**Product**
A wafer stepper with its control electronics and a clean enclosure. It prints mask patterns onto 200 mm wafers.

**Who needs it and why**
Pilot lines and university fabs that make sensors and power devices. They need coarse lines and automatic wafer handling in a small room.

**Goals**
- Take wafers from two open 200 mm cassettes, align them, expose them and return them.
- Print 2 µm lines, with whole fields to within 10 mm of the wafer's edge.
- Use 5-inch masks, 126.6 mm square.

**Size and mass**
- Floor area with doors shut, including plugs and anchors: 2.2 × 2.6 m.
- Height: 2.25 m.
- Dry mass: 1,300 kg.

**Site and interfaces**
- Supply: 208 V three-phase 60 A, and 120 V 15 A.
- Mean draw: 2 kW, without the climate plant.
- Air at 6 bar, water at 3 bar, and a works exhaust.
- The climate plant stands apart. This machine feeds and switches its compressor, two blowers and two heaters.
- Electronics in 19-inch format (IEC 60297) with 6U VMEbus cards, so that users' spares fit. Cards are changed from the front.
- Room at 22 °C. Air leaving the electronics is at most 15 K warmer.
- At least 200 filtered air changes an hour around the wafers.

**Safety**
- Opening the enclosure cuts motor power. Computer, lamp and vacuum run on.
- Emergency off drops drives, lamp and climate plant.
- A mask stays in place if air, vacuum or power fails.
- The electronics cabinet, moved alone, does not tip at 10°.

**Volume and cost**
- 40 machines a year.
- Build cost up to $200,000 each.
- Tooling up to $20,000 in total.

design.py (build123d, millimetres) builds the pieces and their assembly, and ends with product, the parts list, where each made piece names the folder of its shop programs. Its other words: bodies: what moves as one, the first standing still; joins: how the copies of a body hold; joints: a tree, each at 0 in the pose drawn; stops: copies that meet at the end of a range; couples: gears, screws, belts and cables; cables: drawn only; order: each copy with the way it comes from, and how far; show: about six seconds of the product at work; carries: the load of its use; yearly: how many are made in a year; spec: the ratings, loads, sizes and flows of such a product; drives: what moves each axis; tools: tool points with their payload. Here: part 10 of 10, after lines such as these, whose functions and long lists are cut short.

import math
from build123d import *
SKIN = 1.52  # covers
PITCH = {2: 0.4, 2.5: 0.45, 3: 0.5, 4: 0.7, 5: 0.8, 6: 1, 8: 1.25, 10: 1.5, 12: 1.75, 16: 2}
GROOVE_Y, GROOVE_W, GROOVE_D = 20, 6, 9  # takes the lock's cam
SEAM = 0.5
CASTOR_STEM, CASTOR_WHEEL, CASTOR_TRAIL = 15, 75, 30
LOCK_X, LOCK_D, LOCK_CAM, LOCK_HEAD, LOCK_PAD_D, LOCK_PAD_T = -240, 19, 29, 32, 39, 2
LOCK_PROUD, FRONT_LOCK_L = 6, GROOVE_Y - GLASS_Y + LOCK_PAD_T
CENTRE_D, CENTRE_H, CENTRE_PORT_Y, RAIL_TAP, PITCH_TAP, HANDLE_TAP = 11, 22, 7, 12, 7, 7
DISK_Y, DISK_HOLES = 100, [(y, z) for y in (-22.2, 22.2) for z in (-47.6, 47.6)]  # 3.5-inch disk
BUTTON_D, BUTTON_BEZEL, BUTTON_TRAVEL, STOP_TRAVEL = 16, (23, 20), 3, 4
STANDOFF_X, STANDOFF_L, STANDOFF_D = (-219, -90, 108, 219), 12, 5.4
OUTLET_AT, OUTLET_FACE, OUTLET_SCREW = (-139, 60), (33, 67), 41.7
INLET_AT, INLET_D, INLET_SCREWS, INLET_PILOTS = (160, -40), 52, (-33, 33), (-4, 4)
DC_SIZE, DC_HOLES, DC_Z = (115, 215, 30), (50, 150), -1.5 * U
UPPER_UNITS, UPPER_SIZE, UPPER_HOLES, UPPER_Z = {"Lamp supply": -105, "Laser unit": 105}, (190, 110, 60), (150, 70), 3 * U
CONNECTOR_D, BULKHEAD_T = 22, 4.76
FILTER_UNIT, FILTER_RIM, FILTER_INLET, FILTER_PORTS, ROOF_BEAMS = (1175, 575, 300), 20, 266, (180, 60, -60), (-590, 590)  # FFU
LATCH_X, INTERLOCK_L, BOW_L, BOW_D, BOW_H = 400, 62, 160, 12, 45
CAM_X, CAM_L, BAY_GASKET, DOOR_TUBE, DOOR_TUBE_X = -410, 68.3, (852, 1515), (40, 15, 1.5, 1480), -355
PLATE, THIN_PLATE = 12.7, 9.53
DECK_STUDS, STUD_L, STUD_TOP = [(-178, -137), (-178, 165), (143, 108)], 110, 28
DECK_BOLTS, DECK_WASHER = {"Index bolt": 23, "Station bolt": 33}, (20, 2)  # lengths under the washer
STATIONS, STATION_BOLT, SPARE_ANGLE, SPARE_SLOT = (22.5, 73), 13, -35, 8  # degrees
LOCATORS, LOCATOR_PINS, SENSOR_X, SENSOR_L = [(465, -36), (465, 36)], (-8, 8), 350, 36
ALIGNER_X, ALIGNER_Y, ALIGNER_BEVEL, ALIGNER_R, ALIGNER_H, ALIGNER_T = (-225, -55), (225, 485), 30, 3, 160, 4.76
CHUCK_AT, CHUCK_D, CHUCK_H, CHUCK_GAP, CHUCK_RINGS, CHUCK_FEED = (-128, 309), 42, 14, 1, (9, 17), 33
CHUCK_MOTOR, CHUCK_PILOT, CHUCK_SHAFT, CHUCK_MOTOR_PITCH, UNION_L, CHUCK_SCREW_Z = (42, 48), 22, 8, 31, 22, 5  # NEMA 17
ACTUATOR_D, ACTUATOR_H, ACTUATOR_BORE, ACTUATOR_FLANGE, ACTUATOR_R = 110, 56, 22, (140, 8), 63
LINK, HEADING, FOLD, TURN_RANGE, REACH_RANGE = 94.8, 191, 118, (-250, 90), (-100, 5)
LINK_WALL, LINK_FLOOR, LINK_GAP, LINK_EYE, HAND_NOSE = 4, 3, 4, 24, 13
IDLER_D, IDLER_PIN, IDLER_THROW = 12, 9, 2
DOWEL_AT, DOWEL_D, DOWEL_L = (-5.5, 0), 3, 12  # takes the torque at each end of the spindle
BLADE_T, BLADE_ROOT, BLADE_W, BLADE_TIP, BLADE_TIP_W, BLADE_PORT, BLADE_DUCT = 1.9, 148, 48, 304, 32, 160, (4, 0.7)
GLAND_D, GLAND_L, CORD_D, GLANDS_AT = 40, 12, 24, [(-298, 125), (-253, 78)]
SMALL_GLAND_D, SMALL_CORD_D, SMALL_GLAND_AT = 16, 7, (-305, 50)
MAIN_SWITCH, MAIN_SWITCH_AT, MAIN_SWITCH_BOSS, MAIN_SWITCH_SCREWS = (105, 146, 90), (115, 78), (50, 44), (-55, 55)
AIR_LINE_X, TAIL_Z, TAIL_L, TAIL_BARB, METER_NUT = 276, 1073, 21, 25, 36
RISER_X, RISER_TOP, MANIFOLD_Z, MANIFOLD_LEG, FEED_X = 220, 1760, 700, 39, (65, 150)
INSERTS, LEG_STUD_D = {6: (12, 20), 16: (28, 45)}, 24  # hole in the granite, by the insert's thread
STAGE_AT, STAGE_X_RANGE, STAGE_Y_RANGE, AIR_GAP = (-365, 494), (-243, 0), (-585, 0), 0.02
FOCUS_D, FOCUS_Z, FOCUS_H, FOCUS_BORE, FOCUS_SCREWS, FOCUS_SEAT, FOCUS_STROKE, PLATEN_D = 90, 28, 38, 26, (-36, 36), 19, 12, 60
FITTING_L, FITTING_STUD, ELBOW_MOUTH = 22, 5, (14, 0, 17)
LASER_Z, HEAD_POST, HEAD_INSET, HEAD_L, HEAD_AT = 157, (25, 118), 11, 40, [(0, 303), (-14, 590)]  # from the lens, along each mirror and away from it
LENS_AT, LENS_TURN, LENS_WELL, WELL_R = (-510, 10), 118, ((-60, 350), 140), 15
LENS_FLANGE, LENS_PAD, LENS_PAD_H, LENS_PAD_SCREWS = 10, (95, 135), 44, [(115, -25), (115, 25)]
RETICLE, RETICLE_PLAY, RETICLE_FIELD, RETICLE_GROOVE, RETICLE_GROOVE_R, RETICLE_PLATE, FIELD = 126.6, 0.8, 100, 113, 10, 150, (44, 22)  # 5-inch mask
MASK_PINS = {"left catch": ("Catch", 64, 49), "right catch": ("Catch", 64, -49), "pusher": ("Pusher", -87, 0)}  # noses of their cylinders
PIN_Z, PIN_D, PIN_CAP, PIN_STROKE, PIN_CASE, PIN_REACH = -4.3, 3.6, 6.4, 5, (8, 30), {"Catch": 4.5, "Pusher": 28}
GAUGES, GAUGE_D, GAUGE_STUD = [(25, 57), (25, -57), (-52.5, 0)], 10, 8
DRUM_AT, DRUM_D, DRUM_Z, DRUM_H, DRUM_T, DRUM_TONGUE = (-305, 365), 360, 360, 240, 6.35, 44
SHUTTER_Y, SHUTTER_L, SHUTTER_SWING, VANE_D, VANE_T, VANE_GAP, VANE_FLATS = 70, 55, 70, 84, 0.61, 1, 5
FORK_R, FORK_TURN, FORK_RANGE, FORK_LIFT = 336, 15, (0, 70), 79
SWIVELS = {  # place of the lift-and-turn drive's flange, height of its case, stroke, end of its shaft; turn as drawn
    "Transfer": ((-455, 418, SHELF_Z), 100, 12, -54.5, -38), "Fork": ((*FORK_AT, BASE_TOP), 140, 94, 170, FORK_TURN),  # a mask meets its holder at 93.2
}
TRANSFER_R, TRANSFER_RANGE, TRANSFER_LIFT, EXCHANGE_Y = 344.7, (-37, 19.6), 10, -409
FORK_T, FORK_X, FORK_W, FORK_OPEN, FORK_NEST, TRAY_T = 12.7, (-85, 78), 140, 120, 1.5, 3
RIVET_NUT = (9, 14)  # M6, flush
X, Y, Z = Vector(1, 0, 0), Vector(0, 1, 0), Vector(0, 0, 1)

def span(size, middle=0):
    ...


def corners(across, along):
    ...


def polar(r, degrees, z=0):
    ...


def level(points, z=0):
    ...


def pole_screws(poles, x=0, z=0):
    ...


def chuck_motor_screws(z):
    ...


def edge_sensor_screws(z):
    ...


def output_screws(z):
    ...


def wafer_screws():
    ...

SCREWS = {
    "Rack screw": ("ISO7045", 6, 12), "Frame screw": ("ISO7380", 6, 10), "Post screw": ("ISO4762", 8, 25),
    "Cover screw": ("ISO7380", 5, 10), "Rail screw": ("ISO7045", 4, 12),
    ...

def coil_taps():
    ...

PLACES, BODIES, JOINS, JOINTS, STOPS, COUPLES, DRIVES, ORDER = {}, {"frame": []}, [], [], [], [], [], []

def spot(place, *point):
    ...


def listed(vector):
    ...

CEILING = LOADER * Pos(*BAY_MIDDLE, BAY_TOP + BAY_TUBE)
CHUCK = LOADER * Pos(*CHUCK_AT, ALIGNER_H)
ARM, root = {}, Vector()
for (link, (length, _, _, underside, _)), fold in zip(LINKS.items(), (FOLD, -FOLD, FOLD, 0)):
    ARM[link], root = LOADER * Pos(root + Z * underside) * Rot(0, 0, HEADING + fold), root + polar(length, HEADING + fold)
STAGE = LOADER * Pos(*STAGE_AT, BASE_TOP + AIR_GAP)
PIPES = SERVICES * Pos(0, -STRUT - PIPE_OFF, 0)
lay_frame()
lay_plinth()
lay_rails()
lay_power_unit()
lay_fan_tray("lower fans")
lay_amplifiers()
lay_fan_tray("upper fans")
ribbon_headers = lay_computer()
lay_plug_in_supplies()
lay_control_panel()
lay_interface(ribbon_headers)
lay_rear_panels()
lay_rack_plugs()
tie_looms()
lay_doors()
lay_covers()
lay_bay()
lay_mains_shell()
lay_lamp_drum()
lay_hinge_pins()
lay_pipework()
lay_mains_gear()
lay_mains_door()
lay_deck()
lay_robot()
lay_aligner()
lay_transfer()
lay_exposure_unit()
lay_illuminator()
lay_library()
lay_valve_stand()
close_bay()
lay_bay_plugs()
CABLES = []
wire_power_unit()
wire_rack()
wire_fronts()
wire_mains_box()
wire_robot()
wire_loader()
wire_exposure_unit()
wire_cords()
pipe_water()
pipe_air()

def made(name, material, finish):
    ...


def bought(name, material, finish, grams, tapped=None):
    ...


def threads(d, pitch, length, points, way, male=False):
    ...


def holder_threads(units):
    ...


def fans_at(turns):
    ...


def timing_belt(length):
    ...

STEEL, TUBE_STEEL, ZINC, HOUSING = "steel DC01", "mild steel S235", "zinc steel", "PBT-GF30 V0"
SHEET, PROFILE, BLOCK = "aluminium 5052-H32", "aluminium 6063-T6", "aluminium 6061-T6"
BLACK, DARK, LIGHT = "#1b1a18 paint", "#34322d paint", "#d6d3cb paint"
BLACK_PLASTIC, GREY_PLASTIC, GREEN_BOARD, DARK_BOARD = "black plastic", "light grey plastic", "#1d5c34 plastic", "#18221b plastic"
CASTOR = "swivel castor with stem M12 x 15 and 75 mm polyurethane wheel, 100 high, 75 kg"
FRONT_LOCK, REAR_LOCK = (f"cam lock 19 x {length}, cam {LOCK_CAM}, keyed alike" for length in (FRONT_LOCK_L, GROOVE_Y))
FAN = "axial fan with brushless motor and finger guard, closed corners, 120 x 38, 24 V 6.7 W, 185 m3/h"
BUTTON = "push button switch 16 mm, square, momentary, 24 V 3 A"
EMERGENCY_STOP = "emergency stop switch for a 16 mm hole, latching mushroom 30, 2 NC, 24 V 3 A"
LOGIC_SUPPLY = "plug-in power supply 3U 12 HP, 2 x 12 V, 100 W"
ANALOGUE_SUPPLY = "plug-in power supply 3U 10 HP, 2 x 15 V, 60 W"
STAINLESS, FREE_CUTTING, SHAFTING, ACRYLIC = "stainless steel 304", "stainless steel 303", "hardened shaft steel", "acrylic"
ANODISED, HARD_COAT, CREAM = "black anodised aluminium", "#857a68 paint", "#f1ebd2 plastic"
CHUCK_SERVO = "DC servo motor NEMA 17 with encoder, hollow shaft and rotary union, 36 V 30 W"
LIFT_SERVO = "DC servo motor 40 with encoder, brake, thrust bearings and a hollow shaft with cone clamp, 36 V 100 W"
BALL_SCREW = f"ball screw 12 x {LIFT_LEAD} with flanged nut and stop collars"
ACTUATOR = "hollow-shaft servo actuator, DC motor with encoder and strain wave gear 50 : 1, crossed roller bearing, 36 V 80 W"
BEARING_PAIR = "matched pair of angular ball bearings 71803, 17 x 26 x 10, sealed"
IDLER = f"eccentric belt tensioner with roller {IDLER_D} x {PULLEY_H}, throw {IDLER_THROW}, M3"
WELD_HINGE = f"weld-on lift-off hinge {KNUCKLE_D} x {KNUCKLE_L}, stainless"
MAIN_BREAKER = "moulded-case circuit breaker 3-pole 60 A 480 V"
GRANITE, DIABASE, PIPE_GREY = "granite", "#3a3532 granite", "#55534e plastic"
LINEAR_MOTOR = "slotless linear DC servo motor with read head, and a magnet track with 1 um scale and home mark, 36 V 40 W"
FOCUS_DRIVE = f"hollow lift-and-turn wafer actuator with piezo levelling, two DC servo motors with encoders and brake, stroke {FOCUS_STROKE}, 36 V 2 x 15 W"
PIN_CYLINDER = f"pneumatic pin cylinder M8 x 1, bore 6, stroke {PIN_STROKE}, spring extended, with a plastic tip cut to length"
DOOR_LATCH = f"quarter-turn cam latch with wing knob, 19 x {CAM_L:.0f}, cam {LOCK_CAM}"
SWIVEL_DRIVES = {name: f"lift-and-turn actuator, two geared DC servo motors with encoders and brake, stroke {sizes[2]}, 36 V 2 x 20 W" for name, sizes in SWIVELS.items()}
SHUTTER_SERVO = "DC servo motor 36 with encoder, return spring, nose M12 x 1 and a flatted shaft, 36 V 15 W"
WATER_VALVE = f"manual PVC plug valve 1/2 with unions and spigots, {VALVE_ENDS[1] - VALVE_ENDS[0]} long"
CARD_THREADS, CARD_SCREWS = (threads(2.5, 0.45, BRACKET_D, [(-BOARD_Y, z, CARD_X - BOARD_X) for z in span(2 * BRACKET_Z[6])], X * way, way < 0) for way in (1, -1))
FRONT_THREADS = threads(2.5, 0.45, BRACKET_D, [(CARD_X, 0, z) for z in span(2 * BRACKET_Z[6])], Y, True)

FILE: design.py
VACUUM_WAYS = [  # from under the wafer to the tube
    (spot(ARM["Hand"], BLADE_TIP, 0, -SEAM), spot(ARM["Hand"], BLADE_PORT, 0, LINK_FLOOR - SEAM)),
    (spot(CHUCK, 0, 0, ALIGNER_T + CHUCK_H), spot(CHUCK, 0, 0, 3 - CHUCK_MOTOR[1])),
    (spot(STAGE, 0, 0, FOCUS_Z + 10), spot(PLACES["Elbow fitting"][2], *(Vector(ELBOW_MOUTH) - X))),
]
WATER_IN = spot(PIPES, RISER_X, 0, RISER_TOP - 5)
WATER_WAYS = {f"{load} feed": spot(tail, 0, 0, 5 - TAIL_L - TAIL_BARB) for load, tail in zip(("coil", "lamp"), PLACES["Hose tail"][2:])}
DC_THREADS, UPPER_THREADS = (threads(4, 0.7, 4.5, level(corners(*holes)), Z) for holes in (DC_HOLES, UPPER_HOLES))
SITES = [dict(zip(("stage x", "stage y"), listed(Vector(LENS_AT) - Vector(STAGE_AT) + polar(k * FIELD[0], LENS_TURN)))) for k in (0, -1, 1)]
SHOW = [
    (0.2, {"stage latch": 90, "loader latch": 90}),
    (0.6, {"front lock": 90, "mains lock": 90, "stage door": 100, "loader door": 100}),
    (0.4, {"lift": 90, "transfer lift": TRANSFER_LIFT, "start": BUTTON_TRAVEL}),
    (0.7, {"front door": 115, "turn": STATIONS[1] - HEADING, "transfer swing": TRANSFER_RANGE[1], "fork lift": FORK_LIFT, "start": 0}),
    (0.5, {"reach": -34, "transfer lift": 0, "fork swing": FORK_RANGE[1], **dict.fromkeys(MASK_PINS, PIN_STROKE)}),
    (0.2, {"lift": 100, "fork lift": SWIVELS["Fork"][2]}),
    (0.1, dict.fromkeys(MASK_PINS, 0)),
    (0.4, {"reach": 0, "fork lift": FORK_LIFT}),
    (0.4, {"turn": -78.5, "lift": 25, "fork swing": 0}),
    (0.4, {"reach": -26, "fork lift": 0}),
    (0.2, {"lift": 12}),
    (0.6, {"reach": 0, "chuck": 360, "stage y": EXCHANGE_Y}),
    (0.2, {"transfer lift": TRANSFER_LIFT}),
    (0.5, {"transfer swing": TRANSFER_RANGE[0]}),
    (0.2, {"transfer lift": 0}),
    (0.5, SITES[0]),
    (0.2, {"focus": FOCUS_STROKE - 1, "theta": 1, "transfer swing": 0}),
    *[step for site in SITES[1:] for step in ((0.15, {"shutter": SHUTTER_SWING}), (0.15, {"shutter": 0}), (0.2, site))],
    (0.15, {"shutter": SHUTTER_SWING}),
    (0.3, {"shutter": 0, "emergency off": STOP_TRAVEL, **{j["name"]: j["range"][1] for j in JOINTS if j["type"] == "screw"}}),
    (0.5, {"mains door": 80, "amplifier 4": 150, "amplifier 16": 110, "timing card": 130, "outer sash": 380}),
]

product = {
    "name": "Wafer stepper with its control rack",
    "yearly": 40,
    "pieces": {
        **made("Sill", TUBE_STEEL, BLACK),
        **made("Cross tube", TUBE_STEEL, BLACK),
        **made("Side tube", TUBE_STEEL, BLACK),
        **made("Bearer", TUBE_STEEL, BLACK),
        **made("Post", PROFILE, BLACK),
        **made("Tie", STEEL, BLACK),
        **made("Lower rail", STEEL, BLACK),
        **made("Upper rail", STEEL, BLACK),
        **made("Support angle", STEEL, BLACK),
        **made("Runner", STEEL, BLACK),
        **made("Toe", BLOCK, BLACK),
        **made("Kick plate", STEEL, "#7c786b paint"),
        **made("Crossbar", STEEL, BLACK),
        **made("Side panel", STEEL, BLACK),
        **made("Stiffener", STEEL, BLACK),
        **made("Roof", STEEL, BLACK),
        **made("Floor plate", STEEL, BLACK),
        **made("Door glass", "soda-lime glass", "clear"),
        **made("Lower hinge clamp", BLOCK, DARK),
        **made("Upper hinge clamp", BLOCK, DARK),
        **made("Hinge pad", "phenolic laminate", BLACK_PLASTIC),
        **made("Setting strip", "phenolic laminate", BLACK_PLASTIC),
        **made("Lock pad", "rubber EPDM", "black rubber"),
        **made("Door stop", "acetal (POM)", "white plastic"),
        **made("Rear door", STEEL, BLACK),
        **made("Tall cage side", SHEET, LIGHT),
        **made("Low cage side", SHEET, LIGHT),
        **made("Cage rail", PROFILE, "aluminium"),
        **made("Centre rail", PROFILE, "aluminium"),
        **made("Axis panel", SHEET, "#c3c3b4 paint"),
        **made("Output panel", SHEET, LIGHT),
        **made("Input panel", SHEET, LIGHT),
        **made("Amplifier panel", PROFILE, LIGHT),
        **made("Blank 2 HP", SHEET, LIGHT),
        **made("Blank 4 HP", SHEET, LIGHT),
        **made("Blank 10 HP", SHEET, LIGHT),
        **made("Blank 12 HP", SHEET, LIGHT),
        **made("Disk cover", SHEET, LIGHT),
        **made("Axis board", "FR4", GREEN_BOARD),
        **made("Input output board", "FR4", GREEN_BOARD),
        **made("Amplifier board", "FR4", GREEN_BOARD),
        **made("Computer backplane", "FR4", GREEN_BOARD),
        **made("Amplifier backplane", "FR4", GREEN_BOARD),
        **made("Interface board", "FR4", GREEN_BOARD),
        **made("Fan tray", STEEL, ZINC),
        **made("Fan grille", STEEL, "#55554f paint"),
        **made("Fan ear", SHEET, LIGHT),
        **made("Control panel", SHEET, LIGHT),
        **made("Button guard", STEEL, ZINC),
        **made("Interface panel", SHEET, LIGHT),
        **made("Vent panel", SHEET, LIGHT),
        **made("Connector panel", SHEET, "aluminium"),
        **made("Supply plate", SHEET, "aluminium"),
        **made("Power panel", STEEL, BLACK),
        **made("Power chassis", STEEL, BLACK),
        **made("Power back", STEEL, BLACK),
        **made("Power lid", STEEL, BLACK),
        **made("Lockout lug", "stainless steel 304", "stainless steel"),
        **made("Bay post", STAINLESS, "stainless steel"),
        **made("Bay rail", STAINLESS, "stainless steel"),
        **made("Bay lintel", STAINLESS, "stainless steel"),
        **made("Inner beam", STAINLESS, "stainless steel"),
        **made("Outer beam", STAINLESS, "stainless steel"),
        **made("Bay panel", STAINLESS, "stainless steel"),
        **made("Window track", PROFILE, "aluminium"),
        **made("Sash", SHEET, "aluminium"),
        **made("Window pane", ACRYLIC, "clear"),
        **made("Deck", BLOCK, ANODISED),
        **made("Deck rib", BLOCK, ANODISED),
        **made("Station footing", SHEET, ANODISED),
        **made("Station pillar", PROFILE, ANODISED),
        **made("Station head", SHEET, ANODISED),
        **made("Cassette platform", BLOCK, HARD_COAT),
        **made("Nut bar", STAINLESS, "stainless steel"),
        **made("Spare bracket", BLOCK, ANODISED),
        **made("Aligner case", SHEET, ANODISED),
        **made("Aligner side", SHEET, ANODISED),
        **made("Aligner top", SHEET, ANODISED),
        **made("Aligner chuck", BLOCK, ANODISED),
        **made("Robot flange", BLOCK, ANODISED),
        **made("Robot base", BLOCK, ANODISED),
        **made("Robot can", STAINLESS, "stainless steel"),
        **made("Guide rod", SHAFTING, "steel"),
        **made("Carriage", BLOCK, "aluminium"),
        **made("Turntable", BLOCK, "aluminium"),
        **made("Spindle", FREE_CUTTING, "stainless steel"),
        **made("Robot column", BLOCK, ANODISED),
        **made("Upper arm", BLOCK, ANODISED),
        **made("Middle arm", BLOCK, ANODISED),
        **made("Forearm", BLOCK, ANODISED),
        **made("Hand", BLOCK, ANODISED),
        **made("Upper arm lid", SHEET, ANODISED),
        **made("Middle arm lid", SHEET, ANODISED),
        **made("Forearm lid", STAINLESS, "stainless steel"),
        **made("Hand lid", STAINLESS, "stainless steel"),
        **made("Shoulder hub", BLOCK, ANODISED),
        **made("Elbow hub", BLOCK, ANODISED),
        **made("Wrist hub", BLOCK, ANODISED),
        **made("Sun pulley", BLOCK, "aluminium"),
        **made("Shoulder pulley", BLOCK, "aluminium"),
        **made("Elbow pulley", BLOCK, "aluminium"),
        **made("Wrist axle", BLOCK, "aluminium"),
        **made("End effector", BLOCK, "aluminium"),
        **made("Mains shell", STAINLESS, "stainless steel"),
        **made("Mains end", STAINLESS, "stainless steel"),
        **made("Mains front", STAINLESS, "stainless steel"),
        **made("Mains door", STAINLESS, "stainless steel"),
        **made("Divider", STAINLESS, "stainless steel"),
        **made("Gear plate", STAINLESS, "stainless steel"),
        **made("Upper shield", ACRYLIC, "clear"),
        **made("Middle shield", ACRYLIC, "clear"),
        **made("Lower shield", ACRYLIC, "clear"),
        **made("Shelf post", STAINLESS, "stainless steel"),
        **made("End rail", STAINLESS, "stainless steel"),
        **made("End lintel", STAINLESS, "stainless steel"),
        **made("Door lintel", STAINLESS, "stainless steel"),
        **made("End panel", STAINLESS, "stainless steel"),
        **made("End pane", ACRYLIC, "clear"),
        **made("Back wall", STAINLESS, "stainless steel"),
        **made("Service wall", STAINLESS, "stainless steel"),
        **made("Bay roof", STAINLESS, "stainless steel"),
        **made("Bay door", STAINLESS, "stainless steel"),
        **made("Door pane", ACRYLIC, "clear"),
        **made("Granite base", GRANITE, "#cfc8ac granite"),
        **made("Hose angle", SHEET, "#8f2320 paint"),
        **made("Guide bar", GRANITE, DIABASE),
        **made("Stage table", BLOCK, ANODISED),
        **made("Stage girder", BLOCK, ANODISED),
        **made("Wafer chuck", BLOCK, ANODISED),
        **made("Wafer post", FREE_CUTTING, "stainless steel"),
        **made("Pier", GRANITE, DIABASE),
        **made("Bridge", GRANITE, DIABASE),
        **made("Reticle holder", BLOCK, ANODISED),
        **made("Lamp drum", STAINLESS, DARK),
        **made("Drum floor", STAINLESS, DARK),
        **made("Drum lid", STAINLESS, DARK),
        **made("Light duct", STAINLESS, DARK),
        **made("Shutter vane", STAINLESS, "stainless steel"),
        **made("Shelf", BLOCK, ANODISED),
        **made("Transfer arm", BLOCK, ANODISED),
        **made("Wafer claw", SHEET, HARD_COAT),
        **made("Reticle fork", BLOCK, ANODISED),
        **made("Fork tray", ACRYLIC, CREAM),
        **made("Library foot", BLOCK, ANODISED),
        **made("Library case", SHEET, ANODISED),
        **made("Library comb", "acetal (POM)", "white plastic"),
        **made("Valve stand", SHEET, ANODISED),
        **made("Floor frame", TUBE_STEEL, BLACK),
        **made("Stage mirror", BLOCK, ANODISED),
        **made("Head post", FREE_CUTTING, "stainless steel"),
        **made("Conduit tray", STAINLESS, "stainless steel"),
        **made("Exhaust tube", STAINLESS, "stainless steel"),
        **made("Door stile", STAINLESS, "stainless steel"),
        "Set screw": {"bought": "ISO4026 M5x5"},
        "Foot nut": {"bought": "ISO4032 M12"},
        "Clinch nut": {"bought": "CLINCH M5"},
        "Pivot screw": bought("shoulder screw 6 x 6, M5", "alloy steel", "blackened steel", 5, threads(5, 0.8, 9.5, [(0, 0, 0)], -Z, True)),
        "Pivot bush": bought("flanged plain bush 6 x 8 x 4, flange 12, plastic", "PA6", BLACK_PLASTIC, 0.2),
        "Standoff": bought("blind self-clinching standoff M3 x 12", "stainless steel", LIGHT, 1.7, threads(3, 0.5, 7, [(0, 0, STANDOFF_L)], -Z)),
        "Earth tab": bought("weld-on earth tab 6.3 x 0.8", "mild steel S235", "copper", 1),
        "Earth stud": bought("weld-on earth stud M6 with cable lug, lock washer and nut", STAINLESS, "stainless steel", 9),
        "Rivet nut": bought("blind rivet nut M6, thin head", STAINLESS, "stainless steel", 4, threads(6, 1, RIVET_NUT[1], [(0, 0, 0)], Z)),
        "Eye bush": bought("cable bush 9.2 x 11 x 6, nylon", "PA6", BLACK_PLASTIC, 0.2),
        "Edging": bought("self-adhesive edge trim for sheet 1 to 2, cut to length", "rubber EPDM", "black rubber", 22),
        "Cable tie": bought("cable tie 4.8 x 430, nylon, 220 N", "PA6", "white plastic", 2),
        "Tube plug": bought("tube plug for square tube 38 x 2.5", "LDPE", BLACK_PLASTIC, 5),
        "Castor plate": bought(CASTOR, ZINC, ZINC, 85, threads(12, 1.75, CASTOR_STEM, [(0, 0, 0)], Z, True)),
        "Castor fork": bought(CASTOR, ZINC, ZINC, 194),
        "Castor wheel": bought(CASTOR, "PA6", GREY_PLASTIC, 87),
        "Levelling foot": bought("levelling foot M12 x 100, rigid base 80, 500 kg", ZINC, ZINC, 260, threads(12, 1.75, 100, [(0, 0, 28)], Z, True)),
        "Front lock barrel": bought(FRONT_LOCK, "zinc", "chrome", 35, threads(LOCK_D, 1, FRONT_LOCK_L, [(0, 0, 0)], -Z, True)),
        "Front lock plug": bought(FRONT_LOCK, "brass", "brass", 30),
        "Rear lock barrel": bought(REAR_LOCK, "zinc", "chrome", 38, threads(LOCK_D, 1, GROOVE_Y, [(0, 0, 0)], -Z, True)),
        "Rear lock plug": bought(REAR_LOCK, "brass", "brass", 34),
        "Lock nut": bought("panel nut M19 x 1", ZINC, ZINC, 3.2, threads(LOCK_D, 1, 3, [(0, 0, 0)], Z)),
        "Door switch": bought("coded magnetic safety door switch 24 V, 2 NC", HOUSING, "red plastic", 30),
        "Door magnet": bought("coded magnet for door switch, self-adhesive", "ABS", "red plastic", 15),
        "Card guide": bought("card guide 160 mm, groove 1.9", HOUSING, BLACK_PLASTIC, 7),

        "Guide mat": bought("card guide mat 160 mm, 20 slots at 4 HP, groove 1.9", HOUSING, BLACK_PLASTIC, 230),
        "Card handle": bought("front panel handle 4 HP, grey, insert M2.5", "PC", "#e4e1d8 plastic", 3, threads(2.5, 0.45, HANDLE_TAP, [(0, 0, 0)], -Y)),
        "Black card handle": bought("front panel handle 4 HP, black, insert M2.5", "PC", BLACK_PLASTIC, 3, threads(2.5, 0.45, HANDLE_TAP, [(0, 0, 0)], -Y)),
        "Card holder 3U": bought("solder-in panel holder 3U with two captive screws M2.5", "zinc", "tin", 10, holder_threads(3)),
        "Card holder 6U": bought("solder-in panel holder 6U with two captive screws M2.5", "zinc", "tin", 17, holder_threads(6)),
        "Supply socket": bought("connector IEC 60603-2 type H15, female, with rail bracket, 15 A", HOUSING, GREY_PLASTIC, 35),
        "Lamp array": bought("LED indicator array 3 mm, angled, three green, 2 V 10 mA", "PC", "#d8f5b0 plastic", 3),
        "Twin coaxial socket": bought("twin BNC board socket, angled, 50 ohm", "brass", "nickel", 24),
        "Link header": bought("latched header 16 ways, angled", HOUSING, "#4b527e plastic", 6),
        "Ribbon header": bought("latched header 40 ways, angled", HOUSING, "#4a4a52 plastic", 11),
        "Panel header": bought("two-port latched header 2 x 40 ways, straight", HOUSING, "#4a4a52 plastic", 25),
        "Address switch": bought("DIP switch 12 ways, angled, 24 V 25 mA", HOUSING, "#c42850 plastic", 4),
        "Data plug": bought("D-sub plug 15 ways with hood", "ABS", "#a8a596 plastic", 22),
        "Coaxial plug": bought("BNC cable plug, 50 ohm", "brass", "nickel", 12),
        "Network jack": bought("modular jack 8P8C, upright", HOUSING, BLACK_PLASTIC, 4),
        "Heat sink": bought("board heat sink 70 x 64 x 28 with solder feet, 3 K/W", "aluminium", "black anodised aluminium", 110),
        "Controller card": bought("VMEbus controller circuit board 6U, 5 V 8 W", "FR4", DARK_BOARD, 280, CARD_THREADS),
        "Controller front": bought("VMEbus controller circuit board 6U, 5 V 8 W", "aluminium", LIGHT, 30, FRONT_THREADS),
        "Processor card": bought("VMEbus processor circuit board 6U, 5 V 25 W", "FR4", DARK_BOARD, 280, CARD_SCREWS),
        "Processor front": bought("VMEbus processor circuit board 6U, 5 V 25 W", "aluminium", LIGHT, 30),
        "Vision card": bought("VMEbus vision circuit board 6U, 5 V 25 W", "FR4", DARK_BOARD, 280, CARD_THREADS),
        "Vision front": bought("VMEbus vision circuit board 6U, 5 V 25 W", "aluminium", LIGHT, 30, FRONT_THREADS),
        "Timing card": bought("VMEbus timing circuit board 6U with eight encoder counters, 5 V 8 W", "FR4", DARK_BOARD, 280, CARD_THREADS),
        "Timing front": bought("VMEbus timing circuit board 6U with eight encoder counters, 5 V 8 W", "aluminium", LIGHT, 30, FRONT_THREADS),
        "Network card": bought("VMEbus network circuit board 6U, 5 V 8 W", "FR4", DARK_BOARD, 280, CARD_THREADS),
        "Network front": bought("VMEbus network circuit board 6U, 5 V 8 W", "aluminium", LIGHT, 30, FRONT_THREADS),
        "Logic supply": bought(LOGIC_SUPPLY, "aluminium", "#3b3835 paint", 750),
        "Logic supply handle": bought(LOGIC_SUPPLY, "aluminium", LIGHT, 18),
        "Analogue supply": bought(ANALOGUE_SUPPLY, "aluminium", "#3b3835 paint", 750),
        "Analogue supply handle": bought(ANALOGUE_SUPPLY, "aluminium", LIGHT, 18),
        "Disk": bought("hard disk 3.5 inch, 5 V and 12 V, 9 W", "aluminium", "aluminium", 600, threads(3, 0.5, 5, [(0, y, z) for y, z in DISK_HOLES], -X)),
        "Ribbon harness": bought("ribbon cable 40 ways with crimped sockets", "PVC", "#c2b8a3 plastic", 330),
        "Link ribbon": bought("ribbon cable 16 ways with crimped sockets", "PVC", "#5f5e58 plastic", 22),
        "Fan frame": bought(FAN, HOUSING, BLACK_PLASTIC, 180),
        "Fan rotor": bought(FAN, HOUSING, BLACK_PLASTIC, 124),
        "Button body": bought(BUTTON, HOUSING, BLACK_PLASTIC, 9, threads(BUTTON_D, 1, 14, [(0, 0, 0)], -Z, True)),
        "White cap": bought(BUTTON, "PC", "#b5ae9c plastic", 2),
        "Green cap": bought(BUTTON, "PC", "#2f4f3c plastic", 2),
        "Red cap": bought(BUTTON, "PC", "#7a2c24 plastic", 2),
        "Emergency stop body": bought(EMERGENCY_STOP, HOUSING, BLACK_PLASTIC, 10, threads(BUTTON_D, 1, 14, [(0, 0, 0)], -Z, True)),
        "Emergency stop head": bought(EMERGENCY_STOP, "PA6", "#b8382c plastic", 6),
        "Button nut": bought("panel nut M16 x 1", ZINC, ZINC, 2.5, threads(BUTTON_D, 1, 3, [(0, 0, 0)], Z)),
        "Amber lamp": bought("push-in LED indicator 5 mm, 24 V 10 mA, amber", "PC", "#f2c230 plastic", 1),
        "Green lamp": bought("strip of six push-in LED indicators 5 mm, 110 to 230 V 2 mA, green", "PC", "#7fe04a plastic", 6),
        "Breaker 1 pole": bought("hydraulic-magnetic panel circuit breaker 1-pole 10 A 250 V", HOUSING, BLACK_PLASTIC, 90, threads(3, 0.5, 5, [(x, y, 0) for x, y in pole_screws(1)], -Z)),
        "Toggle 1 pole": bought("hydraulic-magnetic panel circuit breaker 1-pole 10 A 250 V", HOUSING, "#333331 plastic", 3),
        "Breaker 2 pole": bought("hydraulic-magnetic panel circuit breaker 2-pole 15 A 250 V", HOUSING, BLACK_PLASTIC, 180, threads(3, 0.5, 5, [(x, y, 0) for x, y in pole_screws(2)], -Z)),
        "Toggle 2 pole": bought("hydraulic-magnetic panel circuit breaker 2-pole 15 A 250 V", HOUSING, "#333331 plastic", 6),
        "Breaker 3 pole": bought("hydraulic-magnetic panel circuit breaker 3-pole 30 A 250 V", HOUSING, BLACK_PLASTIC, 270, threads(3, 0.5, 5, [(x, y, 0) for x, y in pole_screws(3)], -Z)),
        "Toggle 3 pole": bought("hydraulic-magnetic panel circuit breaker 3-pole 30 A 250 V", HOUSING, "#333331 plastic", 9),
        "Service outlet": bought("duplex outlet with ground-fault trip, 125 V 15 A", "PC V0", "#ece0b0 plastic", 130, threads(3, 0.5, 4, [(0, y, 0) for y in span(2 * OUTLET_SCREW)], -Z)),
        "Outlet strip": bought("snap-in strip of six appliance outlets IEC 60320 F, 250 V 15 A", HOUSING, BLACK_PLASTIC, 90),
        "Outlet plug": bought("moulded cord plug IEC 60320 E, 250 V 10 A", "PVC", BLACK_PLASTIC, 25),
        "Circular plug": bought("circular cable plug, push-pull, 32 ways, 60 V 5 A", "brass", "nickel", 50),
        "Mains inlet": bought("locking mains inlet, 3 poles, earth and 2 pilots, 250 V 30 A", HOUSING, "white plastic", 150, threads(3, 0.5, 5, [(x, 0, 0) for x in INLET_SCREWS], -Z)),
        "Circular connector": bought("circular panel connector M22, 32 ways, 60 V 5 A", "brass", "nickel", 45, threads(CONNECTOR_D, 1, 16, [(0, 0, 0)], -Z, True)),
        "Connector nut": bought("panel nut M22 x 1", "brass", "nickel", 8, threads(CONNECTOR_D, 1, 4, [(0, 0, 0)], Z)),
        "Device rail": bought("DIN rail 35 x 7.5, 380 long", ZINC, ZINC, 130),
        "End stop": bought("spring clip end stop for 35 mm rail", HOUSING, GREY_PLASTIC, 10),
        "Fuse holder": bought("rail fuse holder with fuse 10 x 38, 2 A 500 V", HOUSING, "white plastic", 60),
        "Control supply": bought("control power supply for 35 mm rail, 208 V to 24 V 5 A, 120 W", HOUSING, GREY_PLASTIC, 432),
        "Safety relay": bought("two-channel safety relay for 35 mm rail, coil 24 V DC", HOUSING, "yellow plastic", 193),
        "Contactor": bought("contactor 3-pole 32 A, coil 24 V DC", HOUSING, GREY_PLASTIC, 380),
        "Terminal": bought("distribution terminal block for 35 mm rail, 3 poles, 41 A", HOUSING, GREY_PLASTIC, 60),
        "Wire duct": bought("self-adhesive slotted wire duct 25 x 40 with cover, 380 long", "PVC", "white plastic", 96),
        "Transformer": bought("control transformer 208 V to 120 V, 1 kVA, with thermal fuse", "electrical steel", "black paint", 13000),
        "Line filter": bought("mains filter, three-phase, 250 V 30 A", ZINC, "tin", 1400),
        "Earth bar": bought("earth terminal bar 6 ways with screws", "brass", "brass", 112),
        "Supply 5 V": bought("switching power supply with fan and terminal cover, 208 V to 5 V 60 A, 300 W", "aluminium", "aluminium", 760, DC_THREADS),
        "Supply 24 V": bought("switching power supply with fan and terminal cover, 208 V to 24 V 14.6 A, 350 W", "aluminium", "aluminium", 760, DC_THREADS),
        "Supply 36 V": bought("switching power supply with fan and terminal cover, 208 V to 36 V 9.7 A, 350 W", "aluminium", "aluminium", 760, DC_THREADS),
        "Lamp supply": bought("constant-power supply for a mercury arc lamp, 208 V to 60 V 6 A, 350 W", "aluminium", "aluminium", 1300, UPPER_THREADS),
        "Laser unit": bought("two-axis fibre interferometer unit with laser, receivers and quadrature outputs, 15 V 8 W", "aluminium", ANODISED, 1100, UPPER_THREADS),
        "Fuse strip": bought("snap-in strip of four fuse holders with fuses 5 x 20, 2 to 10 A 250 V", HOUSING, BLACK_PLASTIC, 45),
        **{name: bought(f"socket screw with captive washer M10 x {long + DECK_WASHER[1]}", STAINLESS, "stainless steel", 16 + 0.6 * long, threads(10, 1.5, long, [(0, 0, 0)], -Z, True))
           for name, long in DECK_BOLTS.items()},
        "Deck stud": {"bought": f"ROD M12x{STUD_L}"},
        "Bay foot": bought("levelling foot M16 with insert for square tube 50 x 2, base 80 with anchor tab, 500 kg", STAINLESS, "stainless steel", 550),
        "Cassette locator": bought("press-in locating block 28 x 14 with two spring pins", STAINLESS, "stainless steel", 19),
        "Cassette sensor": bought("diffuse light sensor M8, 24 V 15 mA", "brass", "nickel", 12, threads(8, 1.25, SENSOR_L - 6, [(0, 0, 0)], -Z, True)),
        "Sensor nut": bought("thin lock nut M8", "brass", "nickel", 3, threads(8, 1.25, 4, [(0, 0, 0)], Z)),
        "Aligner post": bought("hexagon standoff M5 x 160, male and female", "aluminium", "aluminium", 37, threads(5, 0.8, 10, [(0, 0, 0)], -Z, True) + threads(5, 0.8, 10, [(0, 0, ALIGNER_H)], -Z)),
        "Aligner lead": bought("two press-in panel connectors 26 ways with flat-to-round cable", "PVC", "#8f8f96 plastic", 45),
        "Chuck motor": bought(CHUCK_SERVO, "aluminium", "black paint", 380, threads(3, 0.5, 5, chuck_motor_screws(0), -Z)),
        "Chuck shaft": bought(CHUCK_SERVO, STAINLESS, "stainless steel", 25),
        "Edge sensor": bought("fork line sensor for wafer edges, 24 V 80 mA", "aluminium", ANODISED, 130, threads(4, 0.7, 9, edge_sensor_screws(0), Z)),
        "Vacuum valve": bought("3/2 solenoid valve with vacuum switch, port M12, 24 V 2 W", HOUSING, BLACK_PLASTIC, 60, threads(12, 1.75, PLATE, [(0, 0, 0)], Z, True)),
        "Lift motor": bought(LIFT_SERVO, "aluminium", "black paint", 640),
        "Lift rotor": bought(LIFT_SERVO, "alloy steel", "steel", 52),
        "Lift screw": bought(BALL_SCREW, "alloy steel", "steel", 245),
        "Lift nut": bought(BALL_SCREW, "alloy steel", "steel", 125),
        "Slide bush": bought("linear ball bush 12 x 21 x 57, sealed", "alloy steel", "steel", 80),
        "Actuator case": bought(ACTUATOR, "aluminium", "black paint", 1350),
        "Actuator output": bought(ACTUATOR, "alloy steel", "steel", 550, threads(4, 0.7, 10, output_screws(ACTUATOR_H), -Z)),
        "Spindle bush": bought("flanged plain bush 16 x 18 x 9, plastic", "PA6", BLACK_PLASTIC, 1),
        "Axle liner": bought("cable bush 4.6 x 5.2 x 5, nylon", "PA6", "white plastic", 0.03),
        "Outer ring": bought(BEARING_PAIR, "alloy steel", "steel", 9),
        "Inner ring": bought(BEARING_PAIR, "alloy steel", "steel", 7),
        "Upper arm belt": timing_belt(357),
        "Middle arm belt": timing_belt(489),
        "Forearm belt": timing_belt(288),
        "Idler pin": bought(IDLER, STAINLESS, "stainless steel", 8, threads(3, 0.5, 7, [(IDLER_THROW, 0, LINK_FLOOR)], Z)),
        "Idler roller": bought(IDLER, "acetal (POM)", "white plastic", 0.5),
        "Dowel": {"bought": f"ISO2338 {DOWEL_D}x{DOWEL_L}"},
        "Duct foil": bought("self-adhesive stainless foil 0.1, cut to length", STAINLESS, "stainless steel", 1.4),
        "Mapper": bought("reflective wafer mapping sensor, 24 V 50 mA", "aluminium", ANODISED, 30),
        "Hinge pin": bought(WELD_HINGE, STAINLESS, "stainless steel", 40),
        "Hinge socket": bought(WELD_HINGE, STAINLESS, "stainless steel", 27),
        "Door gasket": bought("self-adhesive EPDM foam strip 12 x 25, cut to length", "EPDM foam", "#d9cfb8 rubber", 70),
        "Gland": bought("cable gland M40 x 1.5 with strain relief, 19 to 28 mm", "brass", "nickel", 210, threads(GLAND_D, 1.5, GLAND_L, [(0, 0, 0)], -Z, True)),
        "Gland nut": bought("panel nut M40 x 1.5", "brass", "nickel", 24, threads(GLAND_D, 1.5, 5, [(0, 0, 0)], Z)),
        "Small gland": bought("cable gland M16 x 1.5 with strain relief, 5 to 9 mm", "brass", "nickel", 25, threads(SMALL_GLAND_D, 1.5, GLAND_L, [(0, 0, 0)], -Z, True)),
        "Small gland nut": bought("panel nut M16 x 1.5", "brass", "nickel", 4, threads(SMALL_GLAND_D, 1.5, 3, [(0, 0, 0)], Z)),
        "Main switch": bought(MAIN_BREAKER, HOUSING, BLACK_PLASTIC, 1700, threads(5, 0.8, 10, [(0, y, 0) for y in MAIN_SWITCH_SCREWS], -Z)),
        "Main toggle": bought(MAIN_BREAKER, HOUSING, "#333331 plastic", 8),
        "Gear rail 210": bought("DIN rail 35 x 7.5, 210 long", ZINC, ZINC, 71),
        "Gear rail 255": bought("DIN rail 35 x 7.5, 255 long", ZINC, ZINC, 87),
        "Rail breaker 1 pole": bought("miniature circuit breaker for 35 mm rail, 1-pole 15 A 400 V", HOUSING, "white plastic", 120),
        "Rail breaker 2 pole": bought("miniature circuit breaker for 35 mm rail, 2-pole 10 A 400 V", HOUSING, "white plastic", 240),
        "Rail breaker 3 pole": bought("miniature circuit breaker for 35 mm rail, 3-pole 30 A 400 V", HOUSING, "white plastic", 360),
        "Plug-in relay": bought("plug-in relay on a rail socket, 10 A, coil 24 V DC", HOUSING, "#3d78c4 plastic", 80),
        "Power terminal": bought("terminal block for 35 mm rail, 3 poles, 35 mm2, 125 A", HOUSING, GREY_PLASTIC, 260),
        "Motor starter": bought("contactor 3-pole 12 A with overload relay, coil 24 V DC", HOUSING, GREY_PLASTIC, 520),
        "Fuse holder 3 pole": bought("rail fuse holder 3-pole with fuses 10 x 38, 8 A 500 V", HOUSING, "white plastic", 180),
        "Upper duct": bought("self-adhesive slotted wire duct 28 x 58 with cover, 328 long", "PVC", CREAM, 110),
        "Jog duct": bought("self-adhesive slotted wire duct 28 x 58 with cover, 92 long", "PVC", CREAM, 33),
        "Short duct": bought("self-adhesive slotted wire duct 28 x 58 with cover, 130 long", "PVC", CREAM, 43),
        "Riser duct": bought("self-adhesive slotted wire duct 28 x 58, 256 long", "PVC", CREAM, 64),
        "Lower duct": bought("self-adhesive slotted wire duct 28 x 58 with cover, 494 long", "PVC", CREAM, 166),
        "Control transformer": bought("control transformer with rectifier, 208 V to 24 V DC, 500 VA, with thermal fuse", "electrical steel", "black paint", 6500),
        "Splitter": bought("power distribution terminal block 3 poles, 175 A", HOUSING, BLACK_PLASTIC, 420),
        "Ground bar": bought("earth terminal bar 21 ways with screws", "brass", "tin", 200),
        "Shield post": bought("snap-in spacer post 8 x 85, nylon", "PA6", "white plastic", 5),
        "Cord connector": bought("locking cord connector, 3 poles, earth and 2 pilots, 250 V 30 A", HOUSING, BLACK_PLASTIC, 190),
        "Supply plug": bought("mains plug IEC 60309, 63 A", "PA6", "#27408b plastic", 650),
        "Fan plug": bought("mains plug IEC 60309, 120 V 16 A", "PA6", "yellow plastic", 150),
        "Plant coupler": bought("multipole cable socket plug, 16 ways, 250 V 35 A", "PA6", GREY_PLASTIC, 700),
        "Isolator leg": bought("self-levelling air isolator leg with travel limits and bolt-down foot, 717 high, 500 kg at 5 bar", TUBE_STEEL, BLACK, 16000),
        **{f"Insert M{d}": bought(f"bond-in threaded insert for granite, M{d}", STAINLESS, "stainless steel", grams, threads(d, PITCH[d], INSERTS[d][1], [(0, 0, 0)], Z)) for d, grams in ((6, 13), (16, 145))},
        "Push fitting": bought("push-in fitting M5 for 4 mm tube", "brass", "brass", 12, threads(5, 0.8, FITTING_STUD, [(0, 0, 0)], -Z, True)),
        "Elbow fitting": bought("push-in banjo fitting M5 for 4 mm tube", "brass", "brass", 16, threads(5, 0.8, FITTING_STUD, [(0, 0, 0)], -Z, True)),
        "Conduit post": bought("stand-off clip for 16 mm conduit, stud M4", "PA6", BLACK_PLASTIC, 5, threads(4, 0.7, 8, [(0, 0, 0)], -Z, True)),
        "Conduit clip": bought("self-adhesive clip for 16 mm conduit", "PA6", BLACK_PLASTIC, 3),
        "Stage buffer": bought("polyurethane buffer 20 x 28, bonded on a 12 mm steel pin", "TPU", BLACK_PLASTIC, 46),
        "Stage bumper": bought("self-adhesive polyurethane bumper 15 x 12", "TPU", BLACK_PLASTIC, 2.5),
        "X magnets": bought(LINEAR_MOTOR, TUBE_STEEL, "nickel", 600),
        "Motor coil": bought(LINEAR_MOTOR, "copper", BLACK_PLASTIC, 150, threads(4, 0.7, 9, coil_taps(), Z)),
        "Y magnets": bought(LINEAR_MOTOR, TUBE_STEEL, "nickel", 1170),
        "Focus case": bought(FOCUS_DRIVE, "aluminium", ANODISED, 420, threads(4, 0.7, 9, [(x, 0, 0) for x in FOCUS_SCREWS], Z)),
        "Focus sleeve": bought(FOCUS_DRIVE, "aluminium", "aluminium", 170),
        "Focus platen": bought(FOCUS_DRIVE, "aluminium", "aluminium", 100, threads(4, 0.7, 10, wafer_screws(), -Z)),
        "Dose sensor": bought("ultraviolet dose sensor M12 x 1, 24 V 40 mA", "aluminium", ANODISED, 30, threads(12, 1, DRUM_T, [(0, 0, 0)], Z, True)),
        "Leak sensor": bought("water leak sensor, self-adhesive, opens when wet, 24 V 20 mA", HOUSING, BLACK_PLASTIC, 6),
        "Laser head": bought("fibre interferometer head for a plane mirror, M12 x 1, with lock nut", STAINLESS, "stainless steel", 30, threads(12, 1, HEAD_POST[0] + 2, [(0, 0, HEAD_POST[0] / 2)], -Z, True)),
        "Height gauge": bought("optical height sensor 10 x 110, 9 mm stand-off, 0.1 um, 24 V 40 mA", STAINLESS, "stainless steel", 50, threads(8, 1.25, GAUGE_STUD, [(0, 0, 0)], Z, True)),
        "Alignment microscope": bought("split-field alignment microscope with camera and green light, 12 V 3 W", "aluminium", ANODISED, 350),
        "Pin cylinder": bought(PIN_CYLINDER, "brass", "nickel", 10, threads(PIN_CASE[0], 1, 14, [(0, 0, 0)], -Z, True)),
        **{f"{kind} rod": bought(PIN_CYLINDER, STAINLESS, "stainless steel", grams) for kind, grams in zip(PIN_REACH, (1.8, 4))},
        "Projection lens": bought("catadioptric projection lens 1 : 1, NA 0.24, field 44 x 22, 400 to 440 nm", "aluminium", ANODISED, 11000, threads(8, 1.25, 20, level(LENS_PAD_SCREWS, LENS_PAD_H), -Z) + threads(8, 1.25, GAUGE_STUD + SEAM, level(GAUGES), Z)),
        "Arc lamp": bought("mercury arc lamp with reflector, igniter and water jacket, 60 V 350 W", "aluminium", ANODISED, 3200),
        "Fold mirror": bought("front-surface ultraviolet mirror 141 x 100 x 5", "glass", "chrome", 170),
        "Condenser": bought("condenser lens with band filter 400 to 440 nm, light pipe and field stop 44 x 22, 90 x 220", "aluminium", ANODISED, 2400),
        "Shutter motor": bought(SHUTTER_SERVO, "aluminium", "black paint", 190, threads(12, 1, DRUM_T, [(0, 0, 0)], Z, True)),
        "Shutter shaft": bought(SHUTTER_SERVO, STAINLESS, "stainless steel", 35, threads(4, 0.7, 8, [(0, 0, DRUM_T + VANE_GAP + SEAM)], -Z)),
        "Thermostat": bought("surface thermostat, opens at 70 C, 24 V 1 A, self-adhesive", HOUSING, "#7d8391 plastic", 60),
        "Transfer case": bought(SWIVEL_DRIVES["Transfer"], "aluminium", ANODISED, 1000),
        "Transfer sleeve": bought(SWIVEL_DRIVES["Transfer"], "alloy steel", "steel", 210),
        "Transfer shaft": bought(SWIVEL_DRIVES["Transfer"], "alloy steel", "steel", 165),
        "Fork case": bought(SWIVEL_DRIVES["Fork"], "aluminium", ANODISED, 1300),
        "Fork sleeve": bought(SWIVEL_DRIVES["Fork"], "alloy steel", "steel", 210),
        "Fork shaft": bought(SWIVEL_DRIVES["Fork"], "alloy steel", "steel", 280),
        "Claw foil": bought("self-adhesive stainless foil 0.1, cut to shape", STAINLESS, "stainless steel", 1.8),
        "Mask sensor": bought("reflective light sensor, self-adhesive, 24 V 15 mA", HOUSING, BLACK_PLASTIC, 3),
        "Valve terminal": bought("valve terminal with filter, regulator, vacuum ejector and 8 solenoid valves, 24 V 6 W", "aluminium", ANODISED, 950),
        "Filter unit": bought("fan filter unit 1175 x 575 with water coil, ULPA, 980 m3/h, 120 V 150 W", "aluminium", "aluminium", 28000),
        "Interlock": bought("coded magnetic safety door switch M12 with lock nut, 24 V, 2 NC", STAINLESS, "stainless steel", 35, threads(12, 1, INTERLOCK_L, [(0, 0, 0)], Z, True)),
        "Sash switch": bought("coded magnetic safety door switch, self-adhesive, 24 V, 2 NC", HOUSING, "red plastic", 20),
        "Bow handle": bought("weld-on bow handle 12 x 160", STAINLESS, "stainless steel", 210),
        "Bay gasket": bought("self-adhesive EPDM foam strip 12 x 25, cut to length", "EPDM foam", "black rubber", 160),
        "Latch barrel": bought(DOOR_LATCH, "zinc", "chrome", 80, threads(LOCK_D, 1, CAM_L, [(0, 0, 0)], -Z, True)),
        "Latch knob": bought(DOOR_LATCH, "zinc", BLACK, 110),
        "Strut": bought("strut channel 41 x 41 x 2.5, 460 long", STAINLESS, "stainless steel", 1180),
        "Pipe clip": bought("snap-in strut clip for 1/2 pipe", "PA6", GREY_PLASTIC, 7),
        "Riser clip": bought("snap-in strut clip for 3/4 pipe", "PA6", GREY_PLASTIC, 7),
        "Wide meter": bought("float flow meter with 1/2 socket unions, 2 to 20 l/min", "PVC", "#8a5526 plastic", 520),
        "Narrow meter": bought("float flow meter with 1/2 socket unions and a 24 V low-flow contact, 0.4 to 4 l/min", "PVC", "#8a5526 plastic", 240),
        "Wide meter pipe": bought("PVC pipe 1/2, schedule 80, 163 long", "PVC", PIPE_GREY, 47),
        "Narrow meter pipe": bought("PVC pipe 1/2, schedule 80, 193 long", "PVC", PIPE_GREY, 56),
        "Air pipe": bought("ABS compressed-air pipe 1/2, 687 long", "ABS", PIPE_GREY, 150),
        "Riser pipe": bought("PVC pipe 3/4, schedule 80, 1021 long", "PVC", PIPE_GREY, 400),
        "Manifold": bought("PVC manifold, socket 3/4 to two sockets 1/2", "PVC", PIPE_GREY, 240),
        "Hose tail": bought("barbed tail with 1/2 socket, for 13 mm push-lock hose", "PVC", "white plastic", 26),
        "Air tail": bought("barbed tail with 1/2 socket, for 6 mm push-lock hose", "ABS", "white plastic", 19),
        "Water valve": bought(WATER_VALVE, "PVC", PIPE_GREY, 170),
        "Valve handle": bought(WATER_VALVE, "PVC", "red plastic", 45),
        **{name: {"bought": f"{standard} M{d}x{length}"} for name, (standard, d, length) in SCREWS.items()},
    },
    "bodies": BODIES,
    "joins": JOINS,
    "joints": JOINTS,
    "stops": STOPS,
    "couples": COUPLES,
    "drives": DRIVES,
    "tools": [
        {"on": "End effector-1", "at": listed(spot(ARM["Hand"], BLADE_TIP, 0, 0)), "payload_kg": 0.25},
        *({"on": f"{piece}-1", "at": listed(PLACES[piece][0].position), "payload_kg": 0.25} for piece in ("Wafer claw", "Wafer chuck", "Fork tray")),
    ],
    "cables": CABLES,
    "order": ORDER,
    "carries": [{"on": ["Support angle-1", "Support angle-2"], "newtons": 450}],
    "show": [{"move": {**move, **fans_at(k)}, "seconds": seconds} for k, (seconds, move) in enumerate(SHOW, 1)],
    "spec": {
        "size": [None, None, CEILING.position.Z + SKIN + FILTER_UNIT[2]],
        "grams": 1100000,  # an estimate, dry: 175 kg for such a rack, 290 for chamber and loader, 40 for the mains box, 600 for granite and optics
        "volts": 208,
        "watts": 1500,  # the mean draw, without the climate plant that stands apart
        "wafer": 200,
        "flows": [
            *({"of": "air", "bar": 0.8, "in": listed(start), "out": listed(end), "bore": 0.5} for start, end in VACUUM_WAYS),  # vacuum: 0.8 bar under the room's
            *({"of": "water", "bar": 3, "in": listed(WATER_IN), "out": listed(end), "open": {valve: 0}, "shut": {valve: 90}, "bore": 8} for valve, end in WATER_WAYS.items()),
        ],
        "mates": [
            ["Vent panel-1", "rack 19"], ["Filter unit-1", "FFU"],
            ["Wafer chuck-1", "wafer chuck 200", listed(PLACES["Wafer chuck"][0].position), listed(Z)],
            ["Reticle fork-1", "mask nest 126.6", listed(spot(PLACES["Fork tray"][0], 0, 0, FORK_T - FORK_NEST)), listed(Z)],
        ],
    },
}
